We run spraying crews on orchards, paddy and broadacre farms, and want our own crop-spraying drone: battery-powered, rising and landing vertically, flown from the field edge. One or two people move it by pickup between plots.

1. Carry 40 litres (40 kg) of spray liquid.
2. Spray at 20 L/min or more, with drop size set in flight from 100 to 400 microns.
3. Use our fleet's pack: 52.2 V, 30 Ah, 12.1 kg. Its body is 290 x 138 mm, 291 mm deep below an overhanging head. Each end has a rail 30 mm wide and 7 mm proud, with a 5 mm ledge 19 mm above the head's underside. Two slots take 20 x 3 mm contacts at 30 mm centres, 91 mm behind the pack's middle. Changed without tools.
4. Stay up at least 5 minutes on one pack, starting with a full tank.
5. Ready to fly, fit within 3.5 x 3.5 m. For transport, fit within 0.9 m wide, 1.3 m long and 1.1 m high.
6. Weigh no more than 45 kg, empty and without the pack.
7. If one motor or propeller fails with the tank half full, come down under control.
8. Tank and pack stay in place under 3 g upward.
9. Land at 1 m/s with a full tank.
10. Refill in 2 minutes, keeping out grit over 1.5 mm.
11. Report the liquid left to within 1 litre.
12. Withstand pesticide, fertiliser, dust and hosing down, at 0 to 40 °C.
13. Sense obstacles ahead and behind, and send the pilot a live picture.
14. We need 50,000 a year. Factory cost, without the pack, should stay under US$4,500.

# The design

**Eight rotors on four corners**

I start with weight. An airframe of 40 kg, the 12.1 kg pack and 40 kg of liquid make 92 kg, or 903 N in hover. That is 226 N at each of four corners. I size each corner for 300 N, a third more, for climbing and gusts.

Four large single rotors would be the cheapest layout, but losing one loses a corner, and item 7 rules that out. Eight single rotors on eight arms survive a failure. On a ring inside 3.5 m, with 65 mm between tips, they could be 0.98 m across and sweep 6.0 m² together. That is about the area I end up with, and no rotor would work in another's wash. But it needs eight hinges, latches and tubes, all to be paid for and folded. I choose four arms with two motors back to back on each, turning opposite ways. With half a tank the survivor on a damaged corner must lift 72 x 9.81 / 4 = 177 N. At an estimated 8 N m for every 100 N, that takes about 14 N m, over the motor's 12 N m rating but under its 19 N m peak.

The propellers are 1,372 mm across. Front and rear rotor axes stand about 1,440 mm apart, so the tips pass with some 65 mm between them. The four discs sweep 5.9 m². Ideal hover power is 903^1.5 / √(2 x 1.2 x 5.9) = 7.2 kW. At 60 percent overall efficiency that becomes 12 kW, or 29 A for each motor.

A 48 rpm/V outrunner tops out at 2,500 rpm on this pack, so it drives the propeller directly and needs no reducer. I expect about 9 N m in hover, to be tested, against 12 rated. Each rotor runs in two 25 x 37 x 7 bearings at 38 mm centres. Upper rotors pull away from their base and lower ones push toward it, so the hub bears on one bearing and a circlip on the other, and one motor serves both positions.

A propeller of 1,372 mm is longer than the transport limit, so the blades fold too, each on its own 10 mm bolt. At 800,000 blades a year, hand-laid carbon does not suit the cost target. I mould them in glass-filled nylon.

**An arm that folds and still carries 227 N m**

The rear rotor axis is 758 mm from its hinge, so 300 N gives 227 N m. The bushes in the arm root have their middles 50 mm apart, so each takes 4.5 kN. The 12 mm hinge pin then bends at 4,500 x 9.5 / 168 = 254 MPa, with the lever taken to the middle of the frame's ear. Boron steel hardened to class 8.8 yields at 640 MPa; fatigue is to be tested. Pressure in the cast ear is 4,500 / (12 x 11) = 34 MPa.

The arm is a 50 x 46 mm carbon tube. Where it leaves the root it carries 300 x 0.623 = 187 N m, which is 54 MPa. Aluminium of the same size would add about 0.2 kg an arm, out where it slows the controls, so this is where I spend money on carbon.

A hand lever pulls a hook over a catch with 500 N and passes dead centre. The hook acts 78 mm from the hinge pin and presses the root on its stop with 39 N m. A sensor reports each arm that is fully spread; it does not see the latch. The flight controller keeps the rotors off until all four report. An unlatched arm could still fold in flight, so before release each latch must get sensing of its own, and the rotors must wait for that too. This need is missed. A lever can lie shut with its hook beside the catch, and a slack hook can lie on the catch with the lever open, so the sensor has to see the hook drawn tight. Its seat, clear of the folding arm, and its lead to the distribution board have to be worked out; the model has no sensors on the latches. The rear arms fold forward first and lean into cradles; the front arms fold back above them into sprung clips. The folded pods span 2 x (293 + 81), about 750 mm, but the blades stand out further.

**The frame, and what hangs in it**

A carbon-plate frame would be lighter, but cutting and bonding it 50,000 times a year does not suit the price. I use two die-cast end frames that carry the hinges, joined by two extruded 30 x 60 mm side beams. A rear arm puts about 300 x 0.70 = 210 N m into a beam near the tank's supports. Its section modulus is 8,600 mm³, so it sees 24 MPa.

The tank drops between the beams with the pack behind it. With a full tank their moments about the beams' middle nearly cancel: 44 kg at 45 mm against 12.1 kg at 171 mm. The balance shifts as it empties, and the rotors have to trim it. Item 11 decides how the tank is held. A strap would take weight off the scales, so the tank rests freely on three load cells. Four keepers under the beams reach into grooves in its sides and stand 1.5 mm clear. At 3 g the worst keeper takes an estimated 350 N: 350 x 16 / 107 = 52 MPa in 6061-T6. The tank is blow-moulded, which gives a closed vessel in one piece, with large radii and no internal ribs.

The pack slides down two moulded guides until a sprung latch at each end takes its ledge. Its slots find two silver-plated copper blades, which carry 240 / 61 = 4 A/mm².

The landing gear is two bent aluminium hoops joined by two crossbars.

**Getting the liquid out**

Pressure nozzles change drop size with flow, so item 2 points to spinning discs: 80 mm across, at 14,000 rpm. One hangs under each corner, where the downwash carries the drops into the crop. Its stalk passes through the lower motor's hollow shaft and stands still inside it. At 5 L/min the 5 mm hose runs at 4.2 m/s, and its 1.7 m costs about 0.8 bar. Two centrifugal pumps are driven by magnets through a closed wall, so the pumps need no rotating seal. A valve at each disc shuts without power.

**Wires**

Two distribution boards, front and rear, feed two arms each. A 25 mm² pair through the right beam carries 116 A between them. Power leads, signals and hose run inside each arm tube, with a slack loop at the hinge. The flight controller has a fuse of its own, so a short in the spraying circuits does not cut its supply. At rated torque the short phase leads carry 49 A in AWG10, over 9 A/mm². At about 100 mm long they lose little, but their temperature has to be measured, also at a lone survivor's 57 A.

The lift motors' stators and magnet rings, the small motors, pack, radars, cameras, load cells, flowmeter and valves are bought.

**Building and mending**

Frames and beams are screwed together first, then take load cells, guides and boards. The landing gear follows as a unit. Each arm is bonded, cross-bolted and fitted with motors and controllers before it is hung on its pin. Then come blades, atomizers and most covers, then the tank with its pumps, the tail tray and front cover, and the pack last. Two bolts free the front cover and bare the front plugs. Four keeper screws, the hose nuts and one loom plug free the tank.

**Against the brief**

1. Lift: to be tested. Volume: missed by the trapped air. Hover takes 903 N, and the rotors are sized for 1,200 N, but that would draw about 350 A, which the pack has to be shown to give. A reserve of one third is thin in gusts with a full tank. Longer blades would add little: the folded length leaves some 90 mm for each arm, so at the present sweep the propellers could grow to about 1.48 m and lift 5 percent more for the same power. The manual therefore sets a wind limit above which the drone may not take off full; flights in rising wind have to give its figure before release. The tank's volume comes out at 40.0 litres with nothing spare for the air that the strainer traps, so it has to grow; to be confirmed by filling.
2. Rate: to be tested. Drop size: missed for fine drops at full flow. At 14,000 rpm each disc takes 0.083 x 59² = 289 W to bring 5 L/min to rim speed; its 60 W motor has to be replaced, and its leads and 4 A fuse with it.
3. Pack: it changes without tools; the 0.5 mm left at each end has to be checked against your packs' tolerances. Both latch buttons have to be held down as it is lifted, which is awkward for one person; the latches need a detent to hold them open.
4. Endurance: 30 Ah at 240 A, with pumps and discs running, is 7.5 minutes, or 6.0 with a fifth held back; stronger disc motors will cost about half a minute. To be tested.
5. Size: met spread, about 3.1 x 2.8 m against 3.5. Folded, missed: with the blades swung in by hand, the rear upper ones still stand 32° out, so it is at least 2 x (293 + 648 x sin 32°) = 1.27 m wide against 0.9. The blades need a tighter fold or a quick release. I estimate 1.12 m long and 0.9 m high; to be measured.
6. Mass: met, 39.9 kg against 45.
7. Motor loss: to be tested. The surviving motor runs above its rating, so the drone has to come down at once.
8. 3 g upward: the metal holds, with 52 MPa in the keepers and about 30 in the latches, against yields of 240 and 160; the moulded tank and guides are to be tested.
9. Landing: to be tested. I have not proved the legs; their bending must be worked out first.
10. Refill: to be tested. A full strainer would pass about 36 L/min, so 67 seconds, but the tank's air has to leave through the same slots. They lie some 20 mm below its roof and trap the last air, so the basket needs more slots higher up. Its 1.2 mm slots meet the grit limit.
11. Liquid left: to be tested.
12. Environment: to be tested. The motors are open so that they drain and cool, and rely on varnished windings. The boards behind the cooling slots need a coating, which isn't in the model yet.
13. Sensing and picture: two radars, two camera pairs and a pilot camera are fitted; to be tested.
14. Volume: the processes suit it, nearly all of them tooled; tool numbers aren't worked out yet. Cost: not costed; to be priced against US$4,500 before release. Castings, extrusions and moulded blades serve it.

design.py (build123d, millimetres) builds the pieces and their assembly, and ends with product, the parts list, where each made piece names the folder of its shop programs. Its other words: bodies: what moves as one, the first standing still; joins: how the copies of a body hold; joints: a tree, each at 0 in the pose drawn; stops: copies that meet at the end of a range; couples: gears, screws, belts and cables; springs: their two ends; order: each copy with the way it comes from, and how far; show: about six seconds of the product at work; limbs: a latch, tab or flap that bends as part of its piece; carries: the load of its use; yearly: how many are made in a year; spec: the ratings, loads, sizes and flows of such a product; drives: what moves each axis; tools: tool points with their payload; balances: it walks, flies, swims or balances; harnesses: wires and cables with their ends, holds and runs, cut to length. Part 1 of 4:

FILE: design.py
"""Coaxial crop-spraying multirotor: four folding arms, eight rotors, four atomizers and a 40 litre tank."""

import math
from collections import namedtuple
from functools import cache

from build123d import *


DRAFT = 1  # usual draft of moulds and dies
SLIM_DRAFT = 0.6  # on deep ribs and cores
WALL = 2.5  # covers
SIDES = (1, -1)
PITCH = {3: 0.5, 4: 0.7, 5: 0.8, 6: 1, 8: 1.25}  # metric coarse threads
CLEAR = {3: 3.4, 4: 4.5, 5: 5.5}  # clearance holes
PILOT = 2.3  # for 2.9 tapping screws

# Centre frame. Deck coordinates: x to the right, y along the side beams, z square to them.
DECK_Y, DECK_Z, DECK_PITCH = 34, 585, 8  # the deck slopes nose down on its legs
BEAM_X, BEAM_W, BEAM_H, BEAM_SIDE, BEAM_CAP = 172, 30, 60, 3, 4
BEAM_OUT, BEAM_TOP = BEAM_X + BEAM_W / 2, BEAM_H / 2
PIN_X, PIN_Y = 250, 245  # hinge pins, in the plane of the end frames' webs
WEB, WEB_HALF = 3, 190
BEAM_END = PIN_Y - WEB
SPIGOT_L, SPIGOT_T = 44, 6.5
GUSSET_L, GUSSET_WAIST, GUSSET_BAY = 27, 14, 9  # rib behind each spigot, hollowed in the middle for the arm loom
BLADE_WAY, BLADE_WAY_R, CHORD_HALF = (29, 255.5), 16, (50, 110)  # notch for the battery blades, and the thickened strip that bridges it
BEAM_SCREWS = [(y, z) for y in (208, 230) for z in (-14, 14)]
EAR_IN, EAR_OUT = 33.5, 38  # faces of the end frames' flanges
EAR_PLAN = [(WEB_HALF, BEAM_END), (WEB_HALF + 1, 222, 3), (266, 230, 13), (267, PIN_Y), (265, 254, 8), (213, 322, 10), (133, 322, 8), (100, 282, 10)]
PAD_D, PAD_IN, PAD_OUT = 20, 29, 40  # pads round the hinge pin
RAIL_X, RAIL_W, RAIL_H = (145, 183), 9, 3.2  # thickened strips that take threads
STOP_Y = 56  # where the root butts on the frame, from the pin
COVER_SCREWS = [(s * RAIL_X[0], y) for s in SIDES for y in (258, 292)]
TRAY_SCREWS = [(s * x, y) for s in SIDES for x, y in ((45, 258), (75, 272))]
CELL_Y, LEDGE_Y, CELL_H, CELL_HOLES = -45, 228, 12, (-24, 24)  # load cells
GUIDE_HOLES, TANK_STOP = (-28, 28), 33
CRADLE_Y = (75, -135)  # cradles of the rear arms and clips of the front arms
CRADLE_X, CRADLE_DROP, CRADLE_R, CRADLE_HOLES = 291, 70, 36, (-20, 20)
HOSE_EYE, BEAM_WAY, WEB_WAY = (198, 0), 10, (132, 18)  # ways for the hoses and the load cells' leads

# Landing gear
LEG_D, LEG_WALL, LEG_BEND, LEG_HOLE = 25.4, 1.6, 76, 5
LEG_X, LEG_Y, LEG_SPLAY, LEG_RAKE = 164, 295, 0.115, 0.2  # top of a leg, and its slopes
FOOT_RISE, HUMP_Z = 35, 110  # the skid climbs at this angle to a raised middle
SOCKET_FLOOR, SOCKET_L, SOCKET_T, SOCKET_BOLT = 7, 60, 4, 42
SOCKET_SCREWS = [(RAIL_X[0] - LEG_X, -18), (RAIL_X[1] - LEG_X, -18), (RAIL_X[0] - LEG_X, 18)]
BAR_D, BAR_WALL, BAR_DOWN = 22.225, 1.2, (250, 368)  # crossbars, and how far down the front and the rear legs
TEE_L, TEE_REACH, BAR_END, TEE_BOLT, TEE_GAP = 44, 46, 17, 33, 0.6
BOLT_PAD, HANGER_PAD = 16.5, 15  # half the grip of the M4 bolts through the gear
REAR_RADAR_X, REAR_RADAR_DROP, HANGER_L = -80, 72, 34

# Arms: skew of the pin, sweep, rise, length to the rotor axis, roll of the pod, fold
Arm = namedtuple("Arm", "skew sweep rise length roll fold")
FRONT_ARM = Arm(skew=5, sweep=33.5, rise=9, length=744, roll=-1, fold=124.1)
REAR_ARM = Arm(skew=7, sweep=39.5, rise=14.5, length=758, roll=7.5, fold=131)
ARMS = [(FRONT_ARM, 1), (FRONT_ARM, -1), (REAR_ARM, -1), (REAR_ARM, 1)]  # front right, front left, rear left, rear right
TUBE_D, TUBE_BORE, GLUE_GAP = 50, 46, 0.1
TUBE_OFFSET, TUBE_DROP = 40, 2  # tube's axis from the pin
SLEEVE_D, ROOT_L, ROOT_SEAT, ROOT_BOLT, MOUTH = 56, 135, 65, 105, 14
LUG_IN, LUG_OUT, LUG_FLAT = 20, 28, 15
HINGE_D, HINGE_L, HINGE_THREAD, HINGE_WASHER_T, BUSH_D, BUSH_L = 12, 2 * PAD_OUT, 9.5, 2, 14, 7  # the washer seats on the pin, so the ears stay unbent
HINGE_HEAD, HINGE_KEY, BUSH_FLANGE = [(9, 0), (9, 3), (8, 4), (0, 4)], (5, 3), 20
CATCH, LEVER_PIN, HOOK_PIN = (-4, 38), (48, 39), (70, 35.5)  # the hook's pull passes 2.5 inside the lever's pin
ECCENTRIC_D, ECCENTRIC_L, ECCENTRIC_THROW, ECCENTRIC_SCREW = 14, 20, 1, 5.5  # turned until the hook pulls with 500 N
CATCH_D, CATCH_L, LATCH_D, LATCH_W, HOOK_T = 8, 80, 6, 36, 4.76
LEVER_FOOT, LEVER_BACK, LEVER_BRIDGE, LEVER_WEB = 27, 43, 60, 88
LEVER_OPEN, HOOK_SLACK, HOOK_OPEN, HOOK_SWING = 70, 49.7, 12, 87  # with the lever open, the slack hook lies on the eccentric
HOOK_OUTLINE = [(76.5, 29, 6), (76.5, 42, 6), (60, 54, 10), (-19, 54, 10), (-19, 34, 2), (-11.05, 34, 1), (-11.05, 46.05, 5), (52, 46.05, 6), (63, 29, 5)]
JAW_Z, JAW_T, JAW_ROOT, JAW_OPEN = 54.8, 4, 12, 6  # jaws of the arm clips
JAW = [(-TUBE_D / 2, 26.8, 23), (5, 26.8, 6), (12.2, 23.6, 5), (20, 27.5)]  # inner face of a jaw, from the tube's axis
CROSS_PAD = 29  # half the grip of the M5 cross bolts
LOCK_SENSOR = {FRONT_ARM: (-9, 6.8), REAR_ARM: (2, 5)}  # along the arm from the pin, and how far screwed in for a gap of 1
SENSOR_L, SENSOR_PITCH = 11, 0.5

# Pod. z is the rotor axis, x points away from the body.
POD_LEAN, POD_LIFT = 5, 5
MOUNT_L, MOUNT_SEAT, MOUNT_BOLT, MOUNT_BORE = 160, 80, 110, 45
SEAT_Z, PLATE_IN, MOUNT_WAIST, MOTOR_SQUARE, PILOT_D, PILOT_H = 30, 22.5, 29, 50, 46, 3
MOUNT_HALF = MOTOR_SQUARE + 6
MOTOR_HOLES = [(x * MOTOR_SQUARE, y * MOTOR_SQUARE) for x in SIDES for y in SIDES]
SEAL_D, SEAL_T, SEAL_HOSE, SEAL_LOOM, HOSE_D, LOOM_D = 48, 6, (-7, 12), (10, -5), 8, 14
SHELL_R, SHELL_WAIST, SHELL_NECK, SHELL_TOP, SHELL_WALL = 81, 40, 58, 62, 2
SHELL_JOIN, SHELL_FIX = (-58.5, 46), 48
ESC_X, ESC_Y, ESC_L, ESC_W, ESC_H, ESC_WALL, LID_T = -106, 30, 88, 64, 17, 2.4, 1.21
ESC_HOLES = [(x * 37, y * 28) for x in SIDES for y in SIDES]
ESC_NOTCHES = [(1, 22), (-1, 14)]  # for the wires and for the light: end, half width
FINS, FIN_PITCH, FIN_H = 12, 5.5, 11
ESC_BOARD, ESC_CORNER, GAP_PAD_SIZE, GAP_PAD, LENS_L = (80, 56), 5, (80, 46), 1, 13  # the board's corners clear the case's bosses
ESC_PADS = {"power": (35, -14), "signal": (36, -4.2), "phases": (35, 10)}
ESC_PITCH, POWER_HOLE = 7.5, 3.6
JOINT_WELL, JOINT_WELL_DEPTH = (9, 44, 2), 1.2  # in the case's floor, under the soldered leads
BOARD_T = 1.6

# Motor
BASE_T, STATOR_Z, STATOR_H, STATOR_D, STATOR_BORE, TOWER_TOP = 5, 66, 33, 100, 44, 100
BEARING_ID, BEARING_OD, BEARING_W, BEARING_Z, TOWER_BORE = 25, 37, 7, (55, 93), 34.5  # 6805
BEARING_SEAT = BEARING_OD - 0.02
STATOR_LEAD = (0, 41, STATOR_Z - 15)
RING_D, RING_Z, RING_SEAT, BOND_GAP = 110, 64, 106, 0.06
BELL_D, BELL_Z, BELL_T, HUB_D, HUB_TOP, BOSS_TOP = 128, 106, 3, 33.8, 134.6, 119
SHAFT_Z, SHAFT_BORE, COLLAR_D, COLLAR_H = 51, 20.5, 28, 3
CLIP_GROOVE, CLIP_SLOT, CLIP_T = 23.9, 1.3, 1.2  # DIN 471 for a 25 shaft
BLADE_R, ROOT_R, ROOT_T, WASHER_T, CLAMP_T, BLADE_FOLD = 38, 16, 14, 1, 4.76, 120
CLAMP_OUTLINE = [(12, -23, 20), (BLADE_R + 15, -13, 13), (BLADE_R + 15, 13, 13), (12, 23, 20)]
BLADE_Z = BOSS_TOP + WASHER_T + ROOT_T / 2
CLAMP_Z = BLADE_Z + ROOT_T / 2 + WASHER_T
BOLT_D, BOLT_THREAD, BOLT_RELIEF, PIVOT_D, BOLT_HEAD, WAVE_GAP = 8, 12, 1.5, 10, (18, 3), 2.3
RUN_OUT_D, RUN_OUT_L = 8.2, 2.8  # counterbore in the bell for the bolt's unthreaded neck
BOLT_Z = CLAMP_Z + CLAMP_T + WAVE_GAP  # the bolt's shoulder seats on the bell, and a wave spring gives the blade its friction
# from the pivot: leading edge, trailing edge, thickness, pitch, thickness of the trailing edge
BLADE_ROWS = [(24, 14, -14, 5, 0, 3), (44, 15, -16, 5, 3, 3), (75, 19, -28, 4.8, 12, 2.4), (125, 28, -51, 4.5, 19, 1.4), (190, 32, -58, 4.4, 17, 1), (290, 30, -53, 4.3, 13, 1),
              (400, 28, -48, 4.1, 11, 1), (520, 25, -43, 3.6, 9, 1), (648, 22, -38, 3, 7.5, 1)]  # a thin, ribbed neck
BLADE_STATIONS = 25
ROTOR_ANGLES = [15, 125, 92, 55, 100, 66, 53, -18]  # blades' bearing, upper and lower of each arm
STOWED_BLADES = [(180, 0), (-116, -168)]  # bearing of the folded blades from a right arm, front and rear, upper and lower
SWING_HOME, SWING_UNDER = -32, 165  # the rear upper and the front lower blades swing in once the arms are folded
ROTOR_HANDS = [1, -1, -1, 1, 1, -1, -1, 1]  # 1 turns anticlockwise seen from above

# Atomizer
STALK_D, STALK_WALL, STALK_TOP, STALK_END, STALK_BOSS, STALK_BOSS_D = 19.05, 1.2, -24, -192, -44, 29
ATOMIZER_ROWS = [(-148, -19, 19, 15), (-176, -19, 19, 15), (-204, -26, 19, 17), (-232, -49, 15, 20), (-260, -74, 2, 22), (-288, -94, -17, 23), (-316, -101, -35, 23), (-344, -100, -43, 22)]
ATOMIZER_WALL, PEG_Z, PEG_D, SPINNER_FLAT = 2, -170, 3.4, 11  # a peg in each half keys it to the stalk
ATOMIZER_SCREWS = [(-14, -170), (14, -170), (-83, -291), (-32, -290)]
DISC_X, DISC_Z, DISC_D, DISC_TEETH, SPINNER_Z = -78, -358, 80, 24, -341
SPINNER_TIP = DISC_Z - SPINNER_Z - 6.5
VALVE_AT, VALVE_SLANT, VALVE_L, BARB_L = (-30, -254), 38, 36, 12
PIPE_D, PIPE_WALL, PIPE_BEND, PIPE_IN, PIPE_X, PIPE_END = 6.35, 0.7, 19, 8, -55, -352

# Covers, as facets: a point of each and its normal. Those off the centre line stand on both sides.
NOSE_RIM, NOSE_FRONT, NOSE_FLOOR, PLINTH_TOP = 22, 462, -80, 86
TAIL_RIM, TAIL_FLOOR, SHOULDER_TOP, WELL_FLOOR = -39, -85, 60, 44
FRAME_GAP_Y, FRAME_GAP_Z = 326, 39  # the covers are cut away round the end frames
NOSE_GAP = [(100, 0), (FRAME_GAP_Y + 4, 0), (FRAME_GAP_Y, FRAME_GAP_Z), (219, FRAME_GAP_Z), (217, BEAM_TOP + 1), (100, BEAM_TOP + 1)]
TRAY_GAP = [(100, -FRAME_GAP_Z), (FRAME_GAP_Y + 10, -FRAME_GAP_Z), (FRAME_GAP_Y + 12, 40), (100, 40)]
TAIL_GAP = [(-100, -50), (-FRAME_GAP_Y - 32, -50), (-FRAME_GAP_Y - 28, -3), (-FRAME_GAP_Y, FRAME_GAP_Z), (-100, FRAME_GAP_Z)]  # clear of the latch hooks
NOSE_FACETS = [((0, NOSE_FRONT, 62), (0, 0.04, 1)), ((188, 295, NOSE_RIM), (1, -0.02, 0.1)), ((188, 295, NOSE_RIM), (1, 0.23, 0.1)), ((182, 260, 52), (0.5, 0.075, 1)),
               ((0, 174, 48), (0, -0.3, 1)), ((0, 172, NOSE_RIM), (0, -1, 0.1))]
PLINTH_FACETS = [((0, 0, PLINTH_TOP), (0, 0, 1)), ((68, 320, PLINTH_TOP), (1, -0.1, 0.6)), ((0, 420, PLINTH_TOP), (0, 1, 0.1)), ((0, 260, PLINTH_TOP), (0, -1, 0.3)),
                 ((48, 275, PLINTH_TOP), (1, -1, 0.6))]
NOSE_TRAY_FACETS = [((0, 0, NOSE_FLOOR), (0, 0, -1)), ((188, 295, NOSE_RIM), (1, 0.23, -0.16)), ((0, BEAM_END, -FRAME_GAP_Z), (0, -1, -0.05)), ((122, NOSE_FRONT, NOSE_FLOOR), (1, 0.15, -1))]
SOCKET_BAY = [((136, 0, -FRAME_GAP_Z), (-1, 0, 0.05)), ((0, 332, -FRAME_GAP_Z), (0, 1, 0.05))]
FRONT_COVER_OUTLINE, FRONT_COVER_L, FRONT_COVER_SLOPE = [(122, NOSE_FLOOR, 16), (136, -66, 16), (150, NOSE_RIM, 40), (147, 54, 14), (132, 62, 14)], 26, 20
TAIL_FACETS = [((0, 0, 74), (0, 0, 1)), ((0, -432, 48), (0, -0.28, 1)), ((138, 0, TAIL_RIM), (1, 0, 0.04)), ((0, -446, TAIL_RIM), (0, -1, 0.16)), ((112, -400, 57), (1, -0.1, 1)),
               ((0, -BEAM_END, FRAME_GAP_Z), (0, 1, 0.05))]
SHOULDER_FACETS = [((0, 0, SHOULDER_TOP), (0, 0, 1)), ((193, -288, TAIL_RIM), (1, 0.02, 0.06)), ((193, -288, TAIL_RIM), (1, -0.38, 0.06)), ((0, -380, TAIL_RIM), (0, -1, 0.06)),
                   ((0, -348, SHOULDER_TOP), (0, -1, 1)), ((0, -BEAM_END - 4, FRAME_GAP_Z), (0, 1, 0.05))]
BATTERY_WELL = [((0, 0, WELL_FLOOR), (0, 0, -1)), ((84, 0, WELL_FLOOR), (1, 0, -0.1)), ((0, -299, WELL_FLOOR), (0, -1, -0.1))]
TAIL_TRAY_FACETS = [((0, 0, TAIL_FLOOR), (0, 0, -1)), ((138, 0, TAIL_RIM), (1, 0, -1)), ((0, -446, TAIL_RIM), (0, -1, -0.05)), ((0, -BEAM_END, TAIL_RIM), (0, 1, -0.05))]
COVER_BOLTS = [(s * 95, -52) for s in SIDES]
LAMP_X, LAMP_Z, LAMP_PITCH, LENS_D = 108, 32, 22, 15
NOSE_GLAND = (-20, 268)  # the payload lead leaves the tray here

# Sensors and boards
RADAR_Y, RADAR_D, RADAR_H, RADAR_BAND = 324, 112, 146, 26
RADAR_HOLES = [(x * 28, y * 28) for x in SIDES for y in SIDES]
EYE_X, EYE_HOLES, UPPER_EYES_Y, LOWER_EYES_Y = 62, (-40, 40), 404, 410
CAMERA_Y, CAMERA_DROP, CAMERA_HOLES = 442, 28, (-14, 14)
RTK_X, RTK_Y = 152, -320
ROD_X, ROD_Y, PATCH_X, PATCH_Z = 112, 420, 50, 20
HUB_BOARD, HUB_BOARD_T, HUB_BOARD_Y = (240, 60), 3.2, 257  # distribution boards
POST, POST_L = (33, -25), 80  # the arm looms are tied to these posts
HUB_BOARD_HOLES = [(s * x, z) for x, z in (POST, (85, 25), (115, 0)) for s in SIDES]
MODULE_BOARD, MODULE_X, MODULE_Y, MODULE_Z = (76, 104), (-84, 0, 84), 338, -69  # spray, avionics, radio
MODULE_HOLES = [(x * 33, y * 20) for x in SIDES for y in SIDES]
TRUNK_PADS, TRUNK_HOLE = (6, -6), 7.5
VOLTS, HOVER_AMPS = 52.2, 29  # of one motor, with a full tank
PHASE_AMPS = 49  # rms in a phase lead at the motor's rated torque
HUB_SOCKETS = {"upper": (56, 12), "lower": (56, -3), "arm": (56, -19), "lock": (102, -14), "trunk": (106, 17), "link": (-108, 16), "radar": (-28, -12), "spray": (-84, 18), "avionics": (28, -12)}
SPRAY_SOCKETS = {"feed": (0, -40), "payload": (22, -40), "cell 1": (-16, -35), "cell 2": (-29, -40), "cell 3": (-16, -45)}
AVIONICS_SOCKETS = {"feed": (-5, -40), "radio": (24, -40), "upper eyes": (-10, 35), "lower eyes": (12, 35), "camera": (0, 45), "right lamp": (28, 44), "left lamp": (-28, 44)}
RADIO_SOCKETS = {"feed": (-22, -40), "right RTK": (26, -40), "left RTK": (8, -40), "right rod": (26, 40), "right patch": (9, 40), "left patch": (-9, 40), "left rod": (-26, 40), "video": (-33, 44)}
SHIELD_L, SHIELD_W, SHIELD_H = 58, 54, 10
CONTACT_X, CONTACT_W, CONTACT_T, CONTACT_Z = 15, 20, 3.04, (0, 72)  # battery blades
PLUG_HOLES, PLUG_H, PLUG_T = (-45, 45), 6, 3.4
BATTERY_Y, BATTERY_W, BATTERY_T, BATTERY_Z, BATTERY_SEAT = -171, 290, 138, (-245, 85), 46

# Battery latches. In a guide x points outboard from the beam's middle, and z up from its top.
GUIDE_T, CHEEK_T, PACK_RAIL = 4, 3.5, BATTERY_W / 2 + 7
CATCH_Z, CATCH_BARB, CATCH_RAKE, CATCH_GAP = 66, 5, 22, 0.6  # hook and ledge are raked square to the line through the pivot, so a pull does not open the latch
PAWL_PIN, PAWL_PIN_D, PAWL_PIN_L, PAWL_W, PAWL_T, PAWL_OPEN = (-12, 11), 4, 24, 16, 4, 15
BUTTON_Z, BUTTON_END, BUTTON_STOP = 19, 15, 7
SPRING_D, SPRING_WIRE, SPRING_COILS, SPRING_FREE, SPRING_L, SPRING_PEG = 8, 0.8, 6, 21, BUTTON_Z - GUIDE_T, (5.8, 2.5)

# Tank and pumps
TANK_WALL, TANK_SEAT, TANK_SEAM, TANK_LOW = 3, BEAM_TOP + CELL_H, -6, -298
TANK_TOP_FACETS = [((0, 0, TANK_SEAT), (0, 0, -1)), ((215, 0, 0), (1, 0, 0)), ((0, 0, 192), (0, 0, 1)), ((0, -97, 0), (0, -1, 0)), ((215, 70, TANK_SEAT), (1, 0.83, 0.05)),
                   ((0, 238, TANK_SEAT), (0, 1, 0.05)), ((0, 70, 192), (0, 0.18, 1)), ((0, 200, 169), (0, 1, 0.7)), ((192, 0, 192), (1, 0, 0.8)), ((0, -72, 192), (0, -1, 0.6)),
                   ((188, 62, 192), (1, 0.83, 0.9)), ((215, -75, 0), (1, -1, 0))]
TANK_SUMP_FACETS = [((0, 0, 80), (0, 0, 1)), ((153, 0, TANK_SEAT), (1, 0, -0.02)), ((0, -93, TANK_SEAT), (0, -1, -0.02)), ((0, 208, TANK_SEAT), (0, 1, -0.02)),
                    ((153, 136, TANK_SEAT), (1, 0.83, -0.02)), ((0, 0, TANK_LOW), (0, 0, -1)), ((0, 45, TANK_LOW), (0, 0.75, -1)), ((0, -40, TANK_LOW), (0, -1, -0.8)),
                    ((92, 0, TANK_LOW), (0.6, 0, -1))]
TANK_DISH = [((0, 60, 178), (0, -0.05, -1)), ((52, 0, 178), (1, 0, -1)), ((0, -200, 0), (0, -1, 0))]
TANK_BAY = [((219, 70, 0), (1, 0.83, -0.03)), ((0, BEAM_END - 1, FRAME_GAP_Z), (0, 1, -0.03))]
KEEPER_Y, KEEPER_L, KEEPER_T, KEEPER_NOSE, KEEPER_GAP = (-5, 105), 40, 4, 138, 1.5  # the keepers stand clear of the tank, so the load cells take all its weight
KEEPER_SCREW = 5  # outboard of the beam's middle
GROOVE_X, GROOVE_Z, GROOVE_H, GROOVE_LIP = KEEPER_NOSE - 4.5, -BEAM_TOP - KEEPER_T - KEEPER_GAP, 11, 6  # along each side of the tank, behind the beam
NECK_X, NECK_D, NECK_TOP, NECK_PITCH, CAP_D, CAP_SKIRT = -136, 100, 226, 6, 117, 24
THREAD_Z, THREAD_H, THREAD_LAP, CAP_BORE, GASKET_BORE = 214, 2, 1.9, 104.6, 92  # the cap's lugs ride under one turn of thread
GASKET_T, GASKET_GAP, STRAINER_RIM, CAP_CROWN = 2, 1.6, 1.5, 14  # a gasket on each side of the strainer's rim
CAP_LIFT = 2 * GASKET_GAP + STRAINER_RIM
CAP_LUGS = [22.5 + 90 * k for k in range(4)]
STUB_D, STUB_END, STUB_GRIP, STUB_SEAL, COLLAR_BOLT = 40, -320, 16, 2.8, (5, 28, 37)
COTTER = (16.5, -20.2, 37.5)  # this bolt lies in a notch of the tank's outlet, and carries the pumps
PUMP_Z, VOLUTE_D, VOLUTE_FLOOR, PUMP_FACE, PUMP_SQUARE = -346, 54, 35, 52, 66
CHAMBER = [(0, 0), (9.5, 0), (10, VOLUTE_FLOOR), (VOLUTE_D / 2 - 0.3, VOLUTE_FLOOR), (VOLUTE_D / 2, PUMP_FACE), (0, PUMP_FACE)]
PUMP_HOLES = [(x * 26, y * 26) for x in SIDES for y in SIDES]
OUTLET_X, OUTLET_Z, OUTLET_D, OUTLET_END, FLANGE_T = 42.5, 15, 14, -50, 4
SPINDLE_D, SPINDLE_L, SPINDLE_GRIP, SPIDER_D, SPIDER_T, THRUST_FACE = 4, 24, 5, 9, 2.4, 13.5  # a spider in each inlet holds the spindle's tip and the front thrust washer
PUMP_WALL, LANTERN_L, PUMP_MOTOR_HOLES, PUMP_SHAFT = 3, 26, (-19, 19), 5
MAGNET_D, MAGNET_BORE, MAGNET_T, COUPLING_D, COUPLING_L, COUPLING_GAP = 34, 16, 6, 38, 16, 1
METER_Y, METER_L, METER_FACE, METER_LUG, METER_BARBS = -60, 124, 22, -23, (10, -10)


# ---------------------------------------------------------------- features
CUT = Mode.SUBTRACT
ON_BASE = (Align.CENTER, Align.CENTER, Align.MIN)
X, Y, Z = Vector(1, 0, 0), Vector(0, 1, 0), Vector(0, 0, 1)


def outline(points, inset=0.0):
    """A face through corners (x, y) or (x, y, radius), moved inward by inset."""
    spots = [Vector(p[0], p[1]) for p in points]
    turn = math.copysign(1, sum(a.cross(b).Z for a, b in zip(spots, spots[1:] + spots[:1])))
    corners = []
    for k, spot in enumerate(spots):
        into, away = (spot - spots[k - 1]).normalized(), (spots[(k + 1) % len(spots)] - spot).normalized()
        bend = math.atan2(into.cross(away).Z, into.dot(away))
        spot += Z.cross(into + away).normalized() * (turn * inset / math.cos(bend / 2))
        if len(points[k]) == 2:
            corners.append([spot])
            continue
        radius = max(points[k][2] - inset * turn * math.copysign(1, bend), 0.2)
        lead = radius * math.tan(abs(bend) / 2)
        corners.append([spot - into * lead, spot + (away - into).normalized() * (radius / math.cos(bend / 2) - radius), spot + away * lead])
    edges = []
    for corner, following in zip(corners, corners[1:] + corners[:1]):
        edges += [Edge.make_three_point_arc(*corner)] if len(corner) == 3 else []
        edges.append(Edge.make_line(corner[-1], following[0]))
    return Face(Wire(edges))


def span(x0, x1, y0, y1, radius=0):
    """The corners of a rectangle."""
    return [(x, y, radius)[: 3 if radius else 2] for x, y in ((x0, y0), (x1, y0), (x1, y1), (x0, y1))]


def oblong(length, width, radius=0):
    return span(-length / 2, length / 2, -width / 2, width / 2, radius)


def both_sides(half):
    return half + [(-p[0], *p[1:]) for p in reversed(half)]


def slope(angle):
    return math.tan(math.radians(angle))


def pad(plane, points, *heights, draft=DRAFT, inset=0.0, mode=Mode.ADD):
    """Extrudes a sketch to one height, or to one on each side; it narrows away from its plane by the draft."""
    levels = sorted((0, *heights))
    if not draft:
        return extrude(plane.offset(levels[0]) * outline(points, inset), levels[-1] - levels[0], dir=plane.z_dir, mode=mode)
    return loft([plane.offset(h) * outline(points, inset + abs(h) * slope(draft)) for h in levels], ruled=True, mode=mode)


def block(x0, x1, y0, y1, z0, z1, radius=0, mode=Mode.ADD):
    return pad(Plane.XY.offset(z0), span(x0, x1, y0, y1, radius), z1 - z0, draft=0, mode=mode)


def turned(profile, plane=Plane.XY, arc=360, mode=Mode.ADD):
    """Revolves a profile of (radius, height) about the plane's normal."""
    return revolve(plane.location * (Plane.XZ * outline(profile)), Axis(plane.origin, plane.z_dir), arc, mode=mode)


def ring(bore, outside, z0, z1, plane=Plane.XY, mode=Mode.ADD):
    return turned(span(bore / 2, outside / 2, z0, z1), plane, mode=mode)


def boss(at, along, d, length, draft=DRAFT, mode=Mode.ADD):
    """A round boss, d across at its foot."""
    return turned([(0, 0), (d / 2, 0), (d / 2 - length * slope(draft), length), (0, length)], Plane(Vector(at), z_dir=Vector(along)), mode=mode)


def hole(at, along, d, depth, draft=0):
    return boss(at, along, d, depth, draft, CUT)


def blind_thread(at, along, d, depth):
    """A tapped hole, and the tap drill's run-on under it."""
    core, deep = (d - PITCH[d]) / 2, depth + 2 * PITCH[d]
    return turned([(0, 0), (d / 2, 0), (d / 2, depth), (core, depth), (core, deep), (0, deep + 0.6 * core)], Plane(Vector(at), z_dir=Vector(along)), mode=CUT)


def trim(point, normal):
    """Cuts away what lies beyond a plane."""
    split(bisect_by=Plane(Vector(point), z_dir=Vector(normal)), keep=Keep.BOTTOM)


def faceted(facets, radius, inset=0.0, within=(-300, 300, -520, 520, -400, 300), mirrored=True):
    """A block cut back to its facets, each moved inward by inset, with the edges between them rounded."""
    with BuildPart() as body:
        block(*within)
        for point, normal in facets:
            for side in SIDES if normal[0] and mirrored else (1,):
                way = Vector(side * normal[0], *normal[1:]).normalized()
                trim(Vector(side * point[0], *point[1:]) - way * inset, way)
        inner = [e for e in body.edges() if all(abs(tuple(e.center())[k // 2] - limit) > 0.001 for k, limit in enumerate(within))]
        fillet(inner, radius - inset)
    return body.part


def evenly(rows, count):
    """Rows at even steps of their first size, on smooth curves that never overshoot the given ones."""
    rates = [[(v - u) / (b[0] - a[0]) for u, v in zip(a, b)] for a, b in zip(rows, rows[1:])]
    slopes = [rates[0], *([2 * p * q / (p + q) if p * q > 0 else 0 for p, q in zip(a, b)] for a, b in zip(rates, rates[1:])), rates[-1]]
    out = []
    for i in range(count):
        x = rows[0][0] + (rows[-1][0] - rows[0][0]) * i / (count - 1)
        k = sum(row[0] < x for row in rows[1:-1])
        h = rows[k + 1][0] - rows[k][0]
        t = (x - rows[k][0]) / h
        out.append([(1 + 2 * t) * (1 - t) ** 2 * a + t * (1 - t) ** 2 * h * p + t * t * (3 - 2 * t) * b + t * t * (t - 1) * h * q for a, b, p, q in zip(rows[k], rows[k + 1], slopes[k], slopes[k + 1])])
    return out


def at(place, x=0, y=0, z=0):
    """A point of a placed piece."""
    return (place * Pos(x, y, z)).position


def way(place, x=0, y=0, z=0):
    """A direction of a placed piece."""
    return (at(place, x, y, z) - place.position).normalized()


def other_side(place):
    """The place that mirrors this one across the aircraft; the piece's own y is turned round."""
    flip = lambda v: Vector(-v.X, v.Y, v.Z)
    return Plane(flip(place.position), flip(way(place, x=1)), flip(way(place, z=1))).location


def on_side(place, side):
    return place if side > 0 else other_side(place)


def handed(part):
    with BuildPart() as twin:
        mirror(part, Plane.XZ)
    return twin.part


# ---------------------------------------------------------------- skeleton
DECK = Pos(0, DECK_Y, DECK_Z) * Rot(-DECK_PITCH, 0, 0)
OVER = Rot(180, 0, 0)
ABOUT = Rot(0, 0, 180)
POD_TUBE = Pos(0, 0, -POD_LIFT) * Rot(0, POD_LEAN, 0)  # the tube's axis in the pod
VALVE = Pos(VALVE_AT[0], 0, VALVE_AT[1]) * Rot(0, VALVE_SLANT, 0)


def end_of(arm):
    """The end frame that carries the arm; the rear one lies upside down."""
    return DECK * OVER if arm is REAR_ARM else DECK


def hinge_in_frame(arm):
    return Pos(PIN_X, PIN_Y) * Rot(0, arm.skew, 0) * Rot(0, 0, arm.sweep)


def tube_in_hinge(arm):
    return Pos(0, TUBE_OFFSET, -TUBE_DROP) * Rot(0, -arm.rise, 0)


def pod_on_tube(arm):
    return Pos(arm.length, 0) * Rot(arm.roll + 180 * (arm is REAR_ARM), 0, 0) * POD_TUBE.inverse()


def catch_in_frame(arm):
    """The middle of the catch pin, half way between the frame's ears."""
    place = hinge_in_frame(arm) * tube_in_hinge(arm) * Pos(*CATCH)
    return place * Pos(0, 0, -place.position.Z / way(place, z=1).Z)


def ear_face(y):
    """Height of an end frame's drafted flange at this distance from the deck's middle."""
    return EAR_OUT - (abs(y) - PIN_Y) * slope(SLIM_DRAFT)


SOCKET_FACE = Pos(LEG_X, LEG_Y, -ear_face(LEG_Y)) * Rot(SLIM_DRAFT, 0, 0)  # front right, in the deck
LEG_WAY = Vector(LEG_SPLAY, LEG_RAKE, -1).normalized()
LEG = Plane(SOCKET_FACE.position, LEG_WAY * LEG_WAY.X - X, LEG_WAY).location  # z down the leg, x inboard
BAR_LEAN = math.degrees(math.asin(LEG_WAY.X))


def leg_path():
    """Corners of the right landing frame, from its front socket to its rear one; both feet touch the floor."""
    front, rear = DECK * LEG, DECK * ABOUT * other_side(LEG)
    normal = way(front, z=1).cross(way(rear, z=1)).normalized()
    up = (Z - normal * normal.Z).normalized()
    level = up.cross(normal) * math.copysign(1, up.cross(normal).Y)
    halves = []
    for leg, inward in ((front, -1), (rear, 1)):
        top, down = at(leg, z=SOCKET_FLOOR), way(leg, z=1)
        climb = (level * inward + up * slope(FOOT_RISE)).normalized()
        to_centre = (climb - down).normalized() * (LEG_BEND / math.cos(math.radians(down.get_angle(climb)) / 2))
        foot = top + down * ((LEG_D / 2 + LEG_BEND * up.Z - to_centre.Z - top.Z) / down.Z)
        halves.append([top, foot, foot + climb * ((HUMP_Z - foot.Z) / climb.Z)])
    return halves[0] + halves[1][::-1]


def gear_plane():
    """The plane in which the right landing frame is bent."""
    path = leg_path()
    return Plane(path[0], path[1] - path[0], (path[1] - path[0]).cross(path[2] - path[1]))


def bar_length(down):
    return round(2 * (LEG_X + down * LEG_WAY.X - BAR_END) - 1)


# ---------------------------------------------------------------- motors and propellers
def make_motor_base():
    """Four-armed foot and bearing tower."""
    reach = math.hypot(MOTOR_SQUARE, MOTOR_SQUARE)
    low, high = BEARING_Z
    with BuildPart() as base:
        for angle in (45, 135):
            across = Plane.XY.offset(SEAT_Z).rotated((0, 0, angle))
            pad(across, both_sides([(10, -13), (reach + 6.5, -6.5, 6), (reach + 6.5, 6.5, 6), (10, 13)]), BASE_T, draft=2)
            loft([across.offset(BASE_T) * outline(oblong(124, 4)), across.offset(24) * outline(oblong(44, 2.6))])  # ribs
        turned([(0, SEAT_Z - PILOT_H), (PILOT_D / 2 - 0.5, SEAT_Z - PILOT_H), (PILOT_D / 2 - 0.03, SEAT_Z - PILOT_H + 0.5), (PILOT_D / 2 - 0.03, SEAT_Z), (24.2, SEAT_Z), (23.5, STATOR_Z),
                ((STATOR_BORE - BOND_GAP) / 2, STATOR_Z), ((STATOR_BORE - BOND_GAP) / 2, TOWER_TOP - 1), (STATOR_BORE / 2 - 0.5, TOWER_TOP), (0, TOWER_TOP)])
        turned([(0, SEAT_Z - PILOT_H), (20, SEAT_Z - PILOT_H), (19.3, low - 1), (BEARING_SEAT / 2, low - 1), (BEARING_SEAT / 2, low + BEARING_W), (TOWER_BORE / 2, low + BEARING_W),
                (TOWER_BORE / 2, high), (BEARING_SEAT / 2, high), (BEARING_SEAT / 2, TOWER_TOP - 0.5), (BEARING_SEAT / 2 + 0.5, TOWER_TOP), (0, TOWER_TOP)], mode=CUT)
        with Locations(*MOTOR_HOLES):
            Cylinder(CLEAR[4] / 2, 2 * STATOR_Z, mode=CUT)
    return base.part


def make_stator():
    """Laminated stack with 24 wound teeth."""
    with BuildPart() as stator:
        with BuildSketch(Plane.XY.offset(STATOR_Z)):
            Circle(STATOR_D / 2)
            Circle(STATOR_BORE / 2, mode=CUT)
            with PolarLocations(STATOR_D / 2, 24):
                Rectangle(6, 2, mode=CUT)
            with PolarLocations(29, 6):
                Circle(4.5, mode=CUT)  # cooling air
        extrude(amount=STATOR_H)
        ring(72, 93, STATOR_Z - 5, STATOR_Z + STATOR_H + 4)  # end windings
        boss(STATOR_LEAD, Z, 12, 12, draft=0)  # sleeve of the phase leads
    return stator.part


def make_magnet_ring():
    """Steel yoke with 28 magnets."""
    with BuildPart() as yoke:
        with BuildSketch(Plane.XY.offset(STATOR_Z)):
            Circle(RING_SEAT / 2 + 1)
            Circle(STATOR_D / 2 + 0.5, mode=CUT)
            with PolarLocations(STATOR_D / 2, 28):
                Rectangle(5.6, 2, mode=CUT)
        extrude(amount=STATOR_H)
        ring(RING_SEAT, RING_D, RING_Z, BELL_Z)
    return yoke.part


def make_motor_bell():
    """Disc that joins the magnet ring to the shaft and carries the two blade bosses."""
    top, rim, seat, bore = BELL_Z + BELL_T, BELL_D / 2, (RING_SEAT - BOND_GAP) / 2, BEARING_ID / 2 - 0.02
    with BuildPart() as bell:
        turned([(bore, TOWER_TOP), (14.3, TOWER_TOP), (14.3, TOWER_TOP + 1), (17, BELL_Z), (50, BELL_Z), (50.3, BELL_Z - 5), (seat - 0.5, BELL_Z - 5), (seat, BELL_Z - 4.5), (seat, BELL_Z),
                (rim, BELL_Z), (rim - 0.3, top + 2.3), (rim - 1, top + 3), (rim - 2.3, top + 3), (rim - 4, top), (HUB_D / 2 + 0.3, top), (HUB_D / 2 - 0.15, HUB_TOP), (bore + 0.5, HUB_TOP), (bore, HUB_TOP - 0.5)])
        for side in SIDES:
            centre = Plane.XY.shift_origin((side * BLADE_R, 0, 0))
            turned([(0, top), (14.3, top), (14, BOSS_TOP), (12, BOSS_TOP), (11.5, top + 1), (8, top + 1), (7.5, BOSS_TOP), (0, BOSS_TOP)], centre)
            hole((side * BLADE_R, 0, BOSS_TOP), -Z, BOLT_D, BOSS_TOP - BELL_Z)
            hole((side * BLADE_R, 0, BOSS_TOP), -Z, RUN_OUT_D, RUN_OUT_L)
        with Locations((0, 0, top)), PolarLocations(45, 4, 45):
            Cylinder(2.5, 2 * BELL_T, mode=CUT)  # drains
    return bell.part


def shaft_profile():
    """Outside of the motor shaft, from the circlip end to the collar."""
    r, groove = BEARING_ID / 2 + 0.005, BEARING_Z[0]
    return [(r - 0.5, SHAFT_Z), (r, SHAFT_Z + 0.8), (r, groove - CLIP_SLOT), (CLIP_GROOVE / 2, groove - CLIP_SLOT), (CLIP_GROOVE / 2, groove), (r, groove), (r, HUB_TOP),
            (COLLAR_D / 2, HUB_TOP), (COLLAR_D / 2, HUB_TOP + COLLAR_H)]


def make_motor_shaft():
    """Hollow, so that the atomizer's stalk can stand still inside it."""
    with BuildPart() as shaft:
        turned([(SHAFT_BORE / 2, SHAFT_Z), *shaft_profile(), (SHAFT_BORE / 2, HUB_TOP + COLLAR_H)])
    return shaft.part


def blade_station(row):
    """The plane of one blade section: x toward the leading edge, y up."""
    return Plane((row[0], 0, 0), (0, 1, slope(row[4])), X)


def camber_height(chord, share):
    return 0.2 * (chord - 28) * share * (1 - share)


def aerofoil(row):
    _, lead, trail, thick, _, tail = row
    chord = lead - trail
    shape = [(0.04, 0.45 * thick), (0.15, 0.84 * thick), (0.35, thick), (0.65, 0.65 * thick + 0.35 * tail), (1, tail)]  # share of the chord, thickness there
    skin = lambda side: [(lead - u * chord, camber_height(chord, u) + side * t / 2) for u, t in shape]
    points = [Vector(*p) for p in (*reversed(skin(1)), (lead, 0), *skin(-1))]
    steps = [math.sqrt(u) for u, _ in shape]
    curve = Edge.make_spline(points, parameters=[*(1 - s for s in reversed(steps)), 1, *(1 + s for s in steps)])
    return blade_station(row) * Face(Wire([curve, Edge.make_line(points[-1], points[0])]))


@cache
def make_blade_ccw():
    with BuildPart() as blade:
        loft([aerofoil(row) for row in evenly(BLADE_ROWS, BLADE_STATIONS)])
        pad(Plane.XY, [(-ROOT_R, -ROOT_R, ROOT_R - 0.5), (26, -ROOT_R, 1), (26, ROOT_R, 1), (-ROOT_R, ROOT_R, ROOT_R - 0.5)], -ROOT_T / 2, ROOT_T / 2)
        for side in SIDES:  # the root is cored out from both faces
            pad(Plane.XZ.offset(side * 6), [(25, -6.5), (62, -0.7 * side), (25, 6.5)], -1, 1, draft=0)
            turned([(8.2, side * ROOT_T / 2), (13, side * ROOT_T / 2), (12.7, side * 1.8), (8.5, side * 1.8)], mode=CUT)
            for y in SIDES:
                pad(Plane.XY.offset(side * ROOT_T / 2), [(15.8, y * 1.5, 1), (23.5, y * 1.5, 1), (23.5, y * 13, 1), (9, y * 13, 1), (13.8, y * 8, 6)], -side * 5.2, draft=3, mode=CUT)
        hole((0, 0, ROOT_T), -Z, PIVOT_D + 0.2, 2 * ROOT_T)
    return blade.part


def make_blade_cw():
    return handed(make_blade_ccw())


def make_blade_clamp():
    with BuildPart() as clamp:
        pad(Plane.XY, both_sides(CLAMP_OUTLINE), CLAMP_T, draft=0)
        Hole(COLLAR_D / 2 + 0.15)
        with GridLocations(2 * BLADE_R, 0, 2, 1):
            Hole(PIVOT_D / 2 + 0.1)
    return clamp.part


def make_blade_bolt():
    (head_d, head_h), shoulder = BOLT_HEAD, BOSS_TOP - BOLT_Z
    with BuildPart() as bolt:
        turned([(0, shoulder), (PIVOT_D / 2, shoulder), (PIVOT_D / 2, 0), (head_d / 2, 0), (head_d / 2, head_h - 1), (head_d / 2 - 1, head_h), (0, head_h)])
        boss((0, 0, shoulder), -Z, BOLT_D - 0.65 * PITCH[BOLT_D], BOLT_RELIEF, draft=0)
        boss((0, 0, shoulder - BOLT_RELIEF), -Z, BOLT_D, BOLT_THREAD - BOLT_RELIEF, draft=0)
        key_socket(5, head_h, 3.5)
    return bolt.part


# ---------------------------------------------------------------- pods
def along_tube(place=Location()):
    """A plane whose normal is the arm tube's axis."""
    return Plane(place.position, way(place, y=1), way(place, x=1))


def cross_bolt_pads(place):
    boss(at(place, z=-CROSS_PAD), way(place, z=1), 11, 2 * CROSS_PAD, draft=0)


def tube_socket(mouth, floor, plane):
    """The bored seat of the bonded arm tube, with its lead-in."""
    r, inward = TUBE_D / 2 + GLUE_GAP, math.copysign(0.6, floor - mouth)
    turned([(0, mouth), (r + 0.6, mouth), (r, mouth + inward), (r, floor), (0, floor)], plane, mode=CUT)


def mount_casting(stock=0.0):
    """The motor mount before its seats are bored and its holes drilled."""
    inner, half = MOTOR_SQUARE - 6, MOUNT_HALF
    quarter = [(inner - 0.5, MOUNT_WAIST, 5), (inner, half, 4), (half, half, 4)]
    with BuildPart() as mount:
        pad(Plane.XY, both_sides([*quarter, (half + 1, 0), *((x, -y, r) for x, y, r in reversed(quarter))]), -SEAT_Z - stock, SEAT_Z + stock, draft=0)
        pad(Plane.XZ, span(-70, 70, -PLATE_IN, PLATE_IN), -60, 60, draft=-SLIM_DRAFT, mode=CUT)
        for side in SIDES:
            pad(Plane.XZ, span(side * SHELL_FIX - 2, side * SHELL_FIX + 2, -PLATE_IN - 2, PLATE_IN + 2), -MOUNT_WAIST, MOUNT_WAIST)  # end walls
        with BuildPart():
            ring(0, SLEEVE_D, -MOUNT_L, 0, along_tube(POD_TUBE))
            trim((-SHELL_FIX, 0, 0), X)
        hole(at(POD_TUBE, -MOUNT_SEAT), way(POD_TUBE, x=1), MOUNT_BORE, 37, DRAFT)
        boss((0, 0, -SEAT_Z), -Z, STALK_BOSS_D, -STALK_BOSS - SEAT_Z, POD_LEAN + 2)
        cross_bolt_pads(POD_TUBE * Pos(-MOUNT_BOLT, 0))
        for side in SIDES:
            for x in (-40, 40):
                pad(Plane.XY.offset(side * (SEAT_Z + 1)), span(x - 13, x + 13, -25, 25, 4), -side * 5.5, draft=POD_LEAN + 3, mode=CUT)
            boss((SHELL_FIX, 0, 0), Y * side, 7.5, half, SLIM_DRAFT)
            for x, z in ESC_HOLES:
                boss(at(POD_TUBE, ESC_X + x, 0, z), Y * side, 7.6, ESC_Y)
    return mount.part


def make_motor_mount():
    """Sleeve for the arm tube and two plates for the motors; the wires pass between the plates."""
    with BuildPart() as mount:
        add(mount_casting())
        tube_socket(-MOUNT_L, -MOUNT_SEAT, along_tube(POD_TUBE))
        hole((0, 0, SEAT_Z), -Z, PILOT_D, 10)
        ring(STALK_BOSS_D, PILOT_D, -SEAT_Z, PILOT_H + 0.5 - SEAT_Z, mode=CUT)
        hole((0, 0, -PLATE_IN), -Z, STALK_D + 0.05, 30)
        hole(at(POD_TUBE, -MOUNT_BOLT, 0, CROSS_PAD), way(POD_TUBE, z=-1), CLEAR[5], 2 * CROSS_PAD)
        for side in SIDES:
            for x, y in MOTOR_HOLES:
                hole((x, y, side * SEAT_Z), -Z * side, 4, 10)
            blind_thread((SHELL_FIX, side * MOUNT_HALF, 0), -Y * side, 3, 8)
            for x, z in ESC_HOLES:
                blind_thread(at(POD_TUBE, ESC_X + x, side * ESC_Y, z), -Y * side, 3, 8)
    return mount.part


def shell_skin(inset=0.0):
    half = [(SHELL_R, SHELL_WAIST, 6), (SHELL_NECK, SHELL_TOP, 4), (52, SHELL_TOP + 1)]
    half = [corner[:2] for corner in half] if inset == SHELL_WALL else half  # the inside is not blended
    with BuildPart() as skin:
        face = outline([(-10, -SHELL_TOP - 1), *((r, -z, *c) for r, z, *c in reversed(half)), *half, (-10, SHELL_TOP + 1)], inset)
        revolve(Plane.XZ * face.split(Plane.YZ), Axis.Z, 180)
    return skin.part

def make_pod_shell():
    """One of two like halves round the motor mount; the upper screw of each goes into the lower boss of the other."""
    x, z = SHELL_JOIN
    with BuildPart() as shell:
        for side in SIDES:
            boss((x, 0, side * z), Y, 9.4, SHELL_R, -SLIM_DRAFT)
        boss((SHELL_FIX, MOUNT_HALF, 0), Y, 11, 20, -DRAFT)
        add(shell_skin(SHELL_WALL / 2), mode=Mode.INTERSECT)
        add(shell_skin() - shell_skin(SHELL_WALL))
        ring(0, 105, -SHELL_TOP - 2, SHELL_TOP + 2, mode=CUT)
        pad(Plane.XZ, span(-100, -58.5, -35, 35, 3), 1, -SHELL_R, draft=-DRAFT, mode=CUT)  # arm and controllers
        for spot, floor, d in (((x, z), 3, CLEAR[3]), ((x, -z), 9, PILOT), ((SHELL_FIX, 0), MOUNT_HALF + SHELL_WALL, CLEAR[3])):
            hole((spot[0], floor, spot[1]), Y, 6.4, SHELL_R, -SLIM_DRAFT)
            hole((spot[0], floor, spot[1]), -Y, d, 10)
    return shell.part


def notch(half):
    return both_sides([(half, -1), (half - 0.5, 13, 2)])


def make_controller_case():
    """Finned tray; the board lies on a thermal pad on its floor, and the leads' soldered ends push the pad into a well."""
    # the potting that covers the board and shuts the notches is not drawn
    with BuildPart() as case:
        pad(Plane.XY, oblong(ESC_L, ESC_W, 5), ESC_H, draft=1.5)
        pad(Plane.XY, oblong(ESC_L, ESC_W, 5), ESC_H - ESC_WALL, draft=2, inset=ESC_WALL, mode=CUT)
        pad(Plane(origin=(ESC_PADS["power"][0], 0, ESC_H - ESC_WALL)), oblong(*JOINT_WELL), JOINT_WELL_DEPTH, draft=10, mode=CUT)
        for k in range(FINS):
            x = (k - (FINS - 1) / 2) * FIN_PITCH
            pad(Plane.XY.offset(ESC_H), span(x - 1.2, x + 1.2, -30, 30), FIN_H, draft=2)
        for x, y in ESC_HOLES:
            pad(Plane.XY.shift_origin((x + math.copysign(1.2, x), y, 0)), oblong(8.6, 5.8, 2.5), ESC_H - 1, draft=-SLIM_DRAFT)
            hole((x, y, 0), Z, CLEAR[3], ESC_H)
        for side, half in ESC_NOTCHES:
            pad(Plane.YZ.offset(side * ESC_L / 2), notch(half), -4 * side, draft=0, mode=CUT)
    return case.part


def make_controller_lid():
    with BuildPart() as lid:
        with BuildSketch():
            RectangleRounded(ESC_L, ESC_W, 5)
            with Locations(*ESC_HOLES):
                Circle(CLEAR[3] / 2, mode=CUT)
        extrude(amount=LID_T)
    return lid.part


def make_arm_lens():
    """Cap on the controller's inboard end; z points away from the case."""
    face = span(0, ESC_H + FIN_H - 1, -27, 27, 4)
    with BuildPart() as lens:
        pad(Plane.XY, face, LENS_L, draft=4)
        fillet(lens.edges().group_by(Axis.Z)[-1], 2.5)
        pad(Plane.XY, face, LENS_L - 2, draft=4, inset=2, mode=CUT)
    return lens.part


def bare_board(size, holes, thickness=BOARD_T):
    with BuildPart() as board:
        with BuildSketch():
            Rectangle(*size)
            for spot in holes:
                with Locations(spot):
                    Circle(1.6, mode=CUT)
        extrude(amount=thickness)
    return board.part


def controller_outline():
    x, y = (size / 2 for size in ESC_BOARD)
    corner = [(x, y - ESC_CORNER), (x - ESC_CORNER, y - ESC_CORNER), (x - 2 * ESC_CORNER, y)]
    return both_sides([(u, -v) for u, v in reversed(corner)] + corner)


def make_controller_board():
    with BuildPart() as board:
        pad(Plane.XY, controller_outline(), BOARD_T, draft=0)
        for pads, count in (("power", 2), ("phases", 3)):
            with Locations(ESC_PADS[pads]), GridLocations(0, ESC_PITCH, 1, count):
                Hole(POWER_HOLE / 2)
    return board.part


# ---------------------------------------------------------------- arms
def root_casting(arm):
    """The arm root before machining; x is the tube's axis, and the hinge pin stands at -y."""
    hinge = tube_in_hinge(arm).inverse()
    parting = Plane(hinge * Pos(0, TUBE_OFFSET) * Plane.XZ.location)
    with BuildPart() as root:
        pad(Plane(hinge), [(1 - MOUTH, -MOUTH, 7), (10, -MOUTH, 13), (58, TUBE_OFFSET), (38, 62, 4), (-MOUTH - 2, 62), (-MOUTH - 2, TUBE_OFFSET)], -35, 35, draft=0)
        pad(parting, span(-30, 60, -LUG_OUT - 0.7, LUG_OUT + 0.7), -60, 60, draft=SLIM_DRAFT, mode=Mode.INTERSECT)
        pad(parting, span(5 - MOUTH, 70, -LUG_IN - 0.5, LUG_IN + 0.5, 2), -60, 60, draft=-SLIM_DRAFT, mode=CUT)
        for x, length in ((13, 6), (22, 8), (33, 8), (44, 8)):  # cored out where the lower lug runs under the sleeve
            pad(parting, span(x, x + length, -LUG_OUT - 5, 3 - LUG_OUT, 1.5), -60, 60, draft=-SLIM_DRAFT, mode=CUT)
        trim(at(hinge, 0, TUBE_OFFSET, LUG_OUT + 0.7), way(hinge, 0, slope(5), 1))  # clears the frame's flange, to which the pin stands askew
        ring(0, SLEEVE_D, -25, ROOT_L, along_tube())
        for side in SIDES:
            trim(at(hinge, -MOUTH, TUBE_OFFSET), way(hinge, -1, side * slope(DRAFT)))  # butt face
        cross_bolt_pads(Pos(ROOT_BOLT, 0))
        x, y = LEVER_PIN
        with BuildPart():  # lugs of the latch lever
            for side in SIDES:
                pad(Plane.XZ, span(x - 20, x + 20, side * 8.5, side * 14.5), -50)
            pad(Plane.XY, [(x - 14, 20), (x + 14, 20), (x + 5.5, y + 6, 6), (x - 5.5, y + 6, 6)], -20, 20, draft=0, mode=Mode.INTERSECT)
        hole((-25, 0, 0), X, 49, ROOT_SEAT + 25, DRAFT)
    return root.part


@cache
def arm_root(arm):
    hinge = tube_in_hinge(arm).inverse()
    with BuildPart() as root:
        add(root_casting(arm))
        tube_socket(ROOT_L, ROOT_SEAT, along_tube())
        for side in SIDES:  # milled faces under the bushes' flanges
            pad(Plane(hinge).offset(side * LUG_OUT), span(-20, 40, -20, LUG_FLAT), side * 5, draft=0, mode=CUT)
        hole(at(hinge, z=LUG_OUT), way(hinge, z=-1), BUSH_D, 2 * LUG_OUT)
        hole((*LEVER_PIN, 20), -Z, LATCH_D + 0.1, 40)
        hole((ROOT_BOLT, 0, CROSS_PAD), -Z, CLEAR[5], 2 * CROSS_PAD)
    return root.part


def make_front_root_right():
    return arm_root(FRONT_ARM)


def make_front_root_left():
    return handed(arm_root(FRONT_ARM))


def make_rear_root_right():
    return arm_root(REAR_ARM)


def make_rear_root_left():
    return handed(arm_root(REAR_ARM))


def arm_tube(arm, side):
    """Carbon tube; its two cross holes set the pod's roll."""
    with BuildPart() as tube:
        ring(TUBE_BORE, TUBE_D, ROOT_SEAT, arm.length - MOUNT_SEAT, along_tube())
        with Locations(Pos(ROOT_BOLT, 0), Pos(arm.length - MOUNT_BOLT, 0) * Rot(side * arm.roll, 0, 0)):
            Cylinder(CLEAR[5] / 2, 2 * TUBE_D, mode=CUT)
    return tube.part


def make_arm_seal():
    """Rubber plug in the tube's outer end; it grips loom and hose."""
    with BuildPart() as seal:
        with BuildSketch():
            Circle(SEAL_D / 2)
            for spot, d in ((SEAL_HOSE, HOSE_D), (SEAL_LOOM, LOOM_D)):
                with Locations(spot):
                    Circle(d / 2, mode=CUT)
        extrude(amount=SEAL_T)
    return seal.part


def make_hinge_pin():
    r = HINGE_D / 2 - 0.02
    with BuildPart() as pin:
        turned([(0, -HINGE_L), (r - 0.4, -HINGE_L), (r, 1 - HINGE_L), (r, 0), *HINGE_HEAD])
        key_socket(HINGE_KEY[0], HINGE_HEAD[-1][1], HINGE_KEY[1])
        blind_thread((0, 0, -HINGE_L), Z, 5, HINGE_THREAD)
    return pin.part


def lever_core():
    """The room inside the lever's channel."""
    with BuildPart() as core:
        pad(Plane.XZ.offset(-LEVER_FOOT), span(0, ROOT_L + 20, -15, 15), -22)
        pad(Plane.XY, [(10, 20), (ROOT_L + 15, 20), (ROOT_L + 15, 33.8), (LEVER_WEB + 14, LEVER_BACK), (LEVER_BRIDGE, LEVER_BACK), (LEVER_BRIDGE - 0.3, 52), (10, 52)], -20, 20, draft=0, mode=Mode.INTERSECT)
    return core.part


def lever_casting():
    """Channel that lies along the root; its inner ribs guide the hook, carry its pull from pin to pin, and stop on the sleeve."""
    nose, tail, back, slot = LEVER_PIN[0] - 7, ROOT_L + 10, Plane.XZ.offset(-LEVER_BACK), 2.65
    with BuildPart() as lever:
        pad(Plane.XZ.offset(-LEVER_FOOT), span(nose - 1, tail + 1, -LATCH_W / 2, LATCH_W / 2), -22)
        pad(Plane.XY, [(nose, LEVER_FOOT), (tail, LEVER_FOOT), (tail - 1, 38, 3), (LEVER_WEB + 14, LEVER_BACK + 3, 20), (nose + 0.5, LEVER_BACK + 3, 6)], -20, 20, draft=0, mode=Mode.INTERSECT)
        add(lever_core(), mode=CUT)
        with BuildPart():
            for side in SIDES:
                pad(back, span(nose + 1, LEVER_WEB + 10, side * slot, side * 6.5), -2, LEVER_BACK - 27.9)
            trim((nose, 32, 0), (-0.25, -1, 0))  # clears the sleeve as the lever rises
        pad(back, span(nose, LEVER_WEB, -slot, slot), -4, draft=-DRAFT, mode=CUT)
    return lever.part


def make_latch_lever():
    with BuildPart() as lever:
        add(lever_casting())
        with Locations(LEVER_PIN, HOOK_PIN):
            Cylinder(LATCH_D / 2 - 0.01, 2 * LATCH_W, mode=CUT)
    return lever.part


def make_latch_hook():
    with BuildPart() as hook:
        pad(Plane.XY, HOOK_OUTLINE, HOOK_T, draft=0)
        with Locations(HOOK_PIN):
            Hole(LATCH_D / 2 + 0.05)
    return hook.part


def make_catch_eccentric():
    """Sleeve on the catch pin that sets the latch's tension; the bore lies toward -y, the set screw in the thick side."""
    with BuildPart() as sleeve:
        Cylinder(ECCENTRIC_D / 2, ECCENTRIC_L)
        with Locations((0, -ECCENTRIC_THROW)):
            Hole(CATCH_D / 2 + 0.015)
        hole((0, ECCENTRIC_D / 2, ECCENTRIC_SCREW), -Y, 4, ECCENTRIC_D / 2)
    return sleeve.part


# ---------------------------------------------------------------- atomizers
def make_stalk():
    with BuildPart() as stalk:
        ring(STALK_D - 2 * STALK_WALL, STALK_D, STALK_END, STALK_TOP)
        hole((0, -STALK_D, PEG_Z), Y, PEG_D + 0.2, 2 * STALK_D)
    return stalk.part


@cache
def atomizer_skin(inset=0.0):
    """The +y half of the atomizer's body; a room inside it reaches past the parting and the ends."""
    sections, last, past = [], len(ATOMIZER_ROWS) - 1, bool(inset)
    for k, (z, x0, x1, half) in enumerate(ATOMIZER_ROWS):
        above, below = ATOMIZER_ROWS[max(k - 1, 0)], ATOMIZER_ROWS[min(k + 1, last)]
        steep = [math.hypot(1, (below[i] - above[i]) / (below[0] - above[0])) for i in (1, 2)]
        x0, x1, half = x0 + inset * steep[0], x1 - inset * steep[1], half - inset
        arch = Edge.make_bezier((x1, -past), (x1 - 0.5, 0.6 * half), (x1 - 2, 1.05 * half), ((x0 + x1) / 2, 1.27 * half), (x0 + 2, 1.05 * half), (x0 + 0.5, 0.6 * half), (x0, -past))
        sections.append(Plane.XY.offset(z + past * ((k == 0) - (k == last))) * Face(Wire([arch, Edge.make_line((x0, -past), (x1, -past))])))
    with BuildPart() as skin:
        loft(sections)
    return skin.part
